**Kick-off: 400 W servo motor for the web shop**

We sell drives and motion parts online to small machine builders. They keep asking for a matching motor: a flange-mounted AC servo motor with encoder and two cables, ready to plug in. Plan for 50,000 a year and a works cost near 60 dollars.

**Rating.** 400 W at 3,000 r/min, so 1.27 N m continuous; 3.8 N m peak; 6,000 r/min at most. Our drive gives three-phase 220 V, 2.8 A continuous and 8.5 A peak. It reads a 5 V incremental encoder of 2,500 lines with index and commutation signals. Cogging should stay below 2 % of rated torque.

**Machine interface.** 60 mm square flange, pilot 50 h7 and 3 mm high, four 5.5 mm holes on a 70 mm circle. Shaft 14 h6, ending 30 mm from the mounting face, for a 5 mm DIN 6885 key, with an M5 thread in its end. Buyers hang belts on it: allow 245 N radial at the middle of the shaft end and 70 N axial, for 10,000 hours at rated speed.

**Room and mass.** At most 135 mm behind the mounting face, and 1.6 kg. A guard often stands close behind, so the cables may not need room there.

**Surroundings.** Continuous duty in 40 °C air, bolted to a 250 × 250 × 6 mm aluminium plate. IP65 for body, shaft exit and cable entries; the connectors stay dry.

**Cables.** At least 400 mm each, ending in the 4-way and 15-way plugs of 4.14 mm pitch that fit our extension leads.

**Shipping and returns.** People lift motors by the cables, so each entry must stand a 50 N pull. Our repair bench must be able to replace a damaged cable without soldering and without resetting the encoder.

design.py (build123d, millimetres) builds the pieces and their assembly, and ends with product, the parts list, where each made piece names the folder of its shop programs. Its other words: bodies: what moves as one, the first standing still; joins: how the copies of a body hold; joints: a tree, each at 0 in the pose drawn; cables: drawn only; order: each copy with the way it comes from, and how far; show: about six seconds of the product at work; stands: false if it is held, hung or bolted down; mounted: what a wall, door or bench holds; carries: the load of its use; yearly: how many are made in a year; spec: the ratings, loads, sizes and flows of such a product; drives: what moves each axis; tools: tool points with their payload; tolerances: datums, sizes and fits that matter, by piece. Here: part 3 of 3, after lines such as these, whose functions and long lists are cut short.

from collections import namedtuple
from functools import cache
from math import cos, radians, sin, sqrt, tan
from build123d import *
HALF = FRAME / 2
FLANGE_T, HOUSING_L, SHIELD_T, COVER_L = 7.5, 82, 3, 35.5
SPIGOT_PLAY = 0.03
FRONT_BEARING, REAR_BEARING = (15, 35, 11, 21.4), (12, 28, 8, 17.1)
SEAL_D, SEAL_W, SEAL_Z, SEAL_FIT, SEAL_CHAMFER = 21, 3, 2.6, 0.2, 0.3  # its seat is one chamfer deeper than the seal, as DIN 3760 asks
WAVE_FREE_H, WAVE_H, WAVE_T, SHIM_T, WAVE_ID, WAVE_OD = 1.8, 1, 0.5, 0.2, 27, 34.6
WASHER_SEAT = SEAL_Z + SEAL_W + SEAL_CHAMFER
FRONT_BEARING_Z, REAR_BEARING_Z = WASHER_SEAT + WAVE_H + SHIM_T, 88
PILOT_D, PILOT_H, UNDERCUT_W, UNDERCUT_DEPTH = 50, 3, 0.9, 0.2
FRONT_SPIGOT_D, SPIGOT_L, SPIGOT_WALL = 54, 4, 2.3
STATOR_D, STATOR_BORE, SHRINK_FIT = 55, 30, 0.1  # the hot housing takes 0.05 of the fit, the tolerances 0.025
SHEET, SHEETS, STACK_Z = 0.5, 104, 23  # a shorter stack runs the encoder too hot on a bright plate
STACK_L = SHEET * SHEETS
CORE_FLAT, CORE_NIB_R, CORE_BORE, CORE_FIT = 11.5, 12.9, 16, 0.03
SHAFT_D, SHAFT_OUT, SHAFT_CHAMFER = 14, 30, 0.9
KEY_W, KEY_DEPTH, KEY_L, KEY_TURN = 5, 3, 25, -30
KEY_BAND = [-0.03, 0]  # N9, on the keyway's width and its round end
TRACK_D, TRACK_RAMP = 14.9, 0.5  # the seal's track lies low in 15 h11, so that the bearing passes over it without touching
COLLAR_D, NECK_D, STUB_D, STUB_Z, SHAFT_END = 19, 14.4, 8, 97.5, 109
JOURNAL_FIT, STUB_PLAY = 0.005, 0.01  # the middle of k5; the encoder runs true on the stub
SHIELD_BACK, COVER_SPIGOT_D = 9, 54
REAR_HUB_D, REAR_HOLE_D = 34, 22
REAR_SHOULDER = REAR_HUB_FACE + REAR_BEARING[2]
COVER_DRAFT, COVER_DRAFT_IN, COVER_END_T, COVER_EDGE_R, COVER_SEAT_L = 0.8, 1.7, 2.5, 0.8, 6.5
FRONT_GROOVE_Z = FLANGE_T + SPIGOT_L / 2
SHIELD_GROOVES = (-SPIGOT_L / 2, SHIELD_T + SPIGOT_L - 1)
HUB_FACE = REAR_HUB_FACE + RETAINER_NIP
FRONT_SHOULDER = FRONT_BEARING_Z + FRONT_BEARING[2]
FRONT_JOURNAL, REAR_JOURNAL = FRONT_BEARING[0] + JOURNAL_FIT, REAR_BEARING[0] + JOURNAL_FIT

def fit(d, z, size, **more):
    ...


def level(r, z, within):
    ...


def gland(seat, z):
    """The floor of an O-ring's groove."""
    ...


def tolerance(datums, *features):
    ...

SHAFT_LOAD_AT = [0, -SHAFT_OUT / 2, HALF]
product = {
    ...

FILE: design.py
    "tolerances": {
        "Front flange": tolerance([(HALF - 2, 0, 0), (PILOT_D / 2, 0, -PILOT_H / 2)], fit(PILOT_D, -PILOT_H / 2, "h7"), fit(FRONT_BEARING[1], FRONT_BEARING_Z + 5, "H6", position=0.04, ra=0.8),
                                  fit(SEAL_D, SEAL_Z + 1, "H8"), fit(FRONT_SPIGOT_D - SPIGOT_PLAY, FLANGE_T + 0.5, "js7", position=0.04), gland(FRONT_SPIGOT_D, FRONT_GROOVE_Z),
                                  level(HALF - 2, FLANGE_T, 0.03), level(WAVE_ID / 2, WASHER_SEAT, 0.03)),
        "Stator housing": tolerance([(HALF - 1, 0, HOUSING_L), (STATOR_D / 2, 0, HOUSING_L / 2)], fit(STATOR_D, HOUSING_L / 2, "JS7"), fit(FRONT_SPIGOT_D, SPIGOT_L, "H7", position=0.03),
                                    level(HALF - 1, 0, 0.04)),
        "Rear shield": tolerance([(HALF - 1, 0, 0), ((STATOR_D - SPIGOT_PLAY) / 2, 0, -0.5)], fit(STATOR_D - SPIGOT_PLAY, -0.5, "js7"),
                                 fit(REAR_BEARING[1], REAR_SHOULDER / 2, "H6", position=0.03, ra=0.8), fit(COVER_SPIGOT_D - SPIGOT_PLAY, SHIELD_T + 1, "js7"),
                                 gland(STATOR_D, SHIELD_GROOVES[0]), gland(COVER_SPIGOT_D, SHIELD_GROOVES[1]),
                                 level(REAR_HOLE_D / 2 + 1, REAR_SHOULDER, 0.02), level(REAR_HUB_D / 2 - 1, HUB_FACE, 0.02), level(REAR_HUB_D / 2, SHIELD_BACK, 0.05)),
        "Encoder cover": tolerance([(HALF - 1, 0, 0), (COVER_SPIGOT_D / 2, 0, COVER_SEAT_L / 2)], fit(COVER_SPIGOT_D, COVER_SEAT_L / 2, "H7", ra=1.6)),
        "Shaft": tolerance([(COLLAR_D / 2 - 0.5, 0, FRONT_SHOULDER), (FRONT_JOURNAL / 2, 0, FRONT_BEARING_Z + 5)], fit(SHAFT_D, -SHAFT_OUT / 2, "h6", position=0.02, ra=0.8),
                           fit(FRONT_JOURNAL, FRONT_BEARING_Z + 5, "js5", ra=0.4), fit(REAR_JOURNAL, REAR_BEARING_Z + 4, "js5", position=0.02, ra=0.4),
                           fit(TRACK_D, SEAL_Z + 1, "js7", ra=0.4), level(NECK_D / 2 - 0.5, REAR_BEARING_Z, 0.04), level(STUB_D / 2 - 1, SHAFT_END, 0.1),
                           fit(CORE_BORE + CORE_FIT, STACK_Z + STACK_L / 2, "js5", position=0.02), fit(STUB_D - STUB_PLAY, SHAFT_END - 3, "js6", position=0.02),
                           {"at": [0, (SHAFT_D - KEY_DEPTH) / 2, KEY_L - SHAFT_OUT], "size": KEY_BAND}),
        "Stator lamination": tolerance([(STATOR_D / 2 - 1, 0, 0)], fit(STATOR_D + SHRINK_FIT, SHEET / 2, "js6")),
        "Rotor lamination": tolerance([(CORE_FLAT - 1, 0, 0)], fit(CORE_BORE, SHEET / 2, "JS7")),
    },
    "spec": {
        "grams": 1570, "volts": 220, "watts": 400, "ip": 65, "rpm": 3000,
        "mates": [["Front flange-1", "PCD 70"]],
        "loads": [{"on": "Shaft-1", "newtons": 245, "way": [0, 0, -1], "at": SHAFT_LOAD_AT}, {"on": "Shaft-1", "newtons": 70, "way": [0, 1, 0], "at": [0, -SHAFT_OUT, HALF]},
                  {"joint": "shaft", "newton_metres": 3.8}],
    },
}
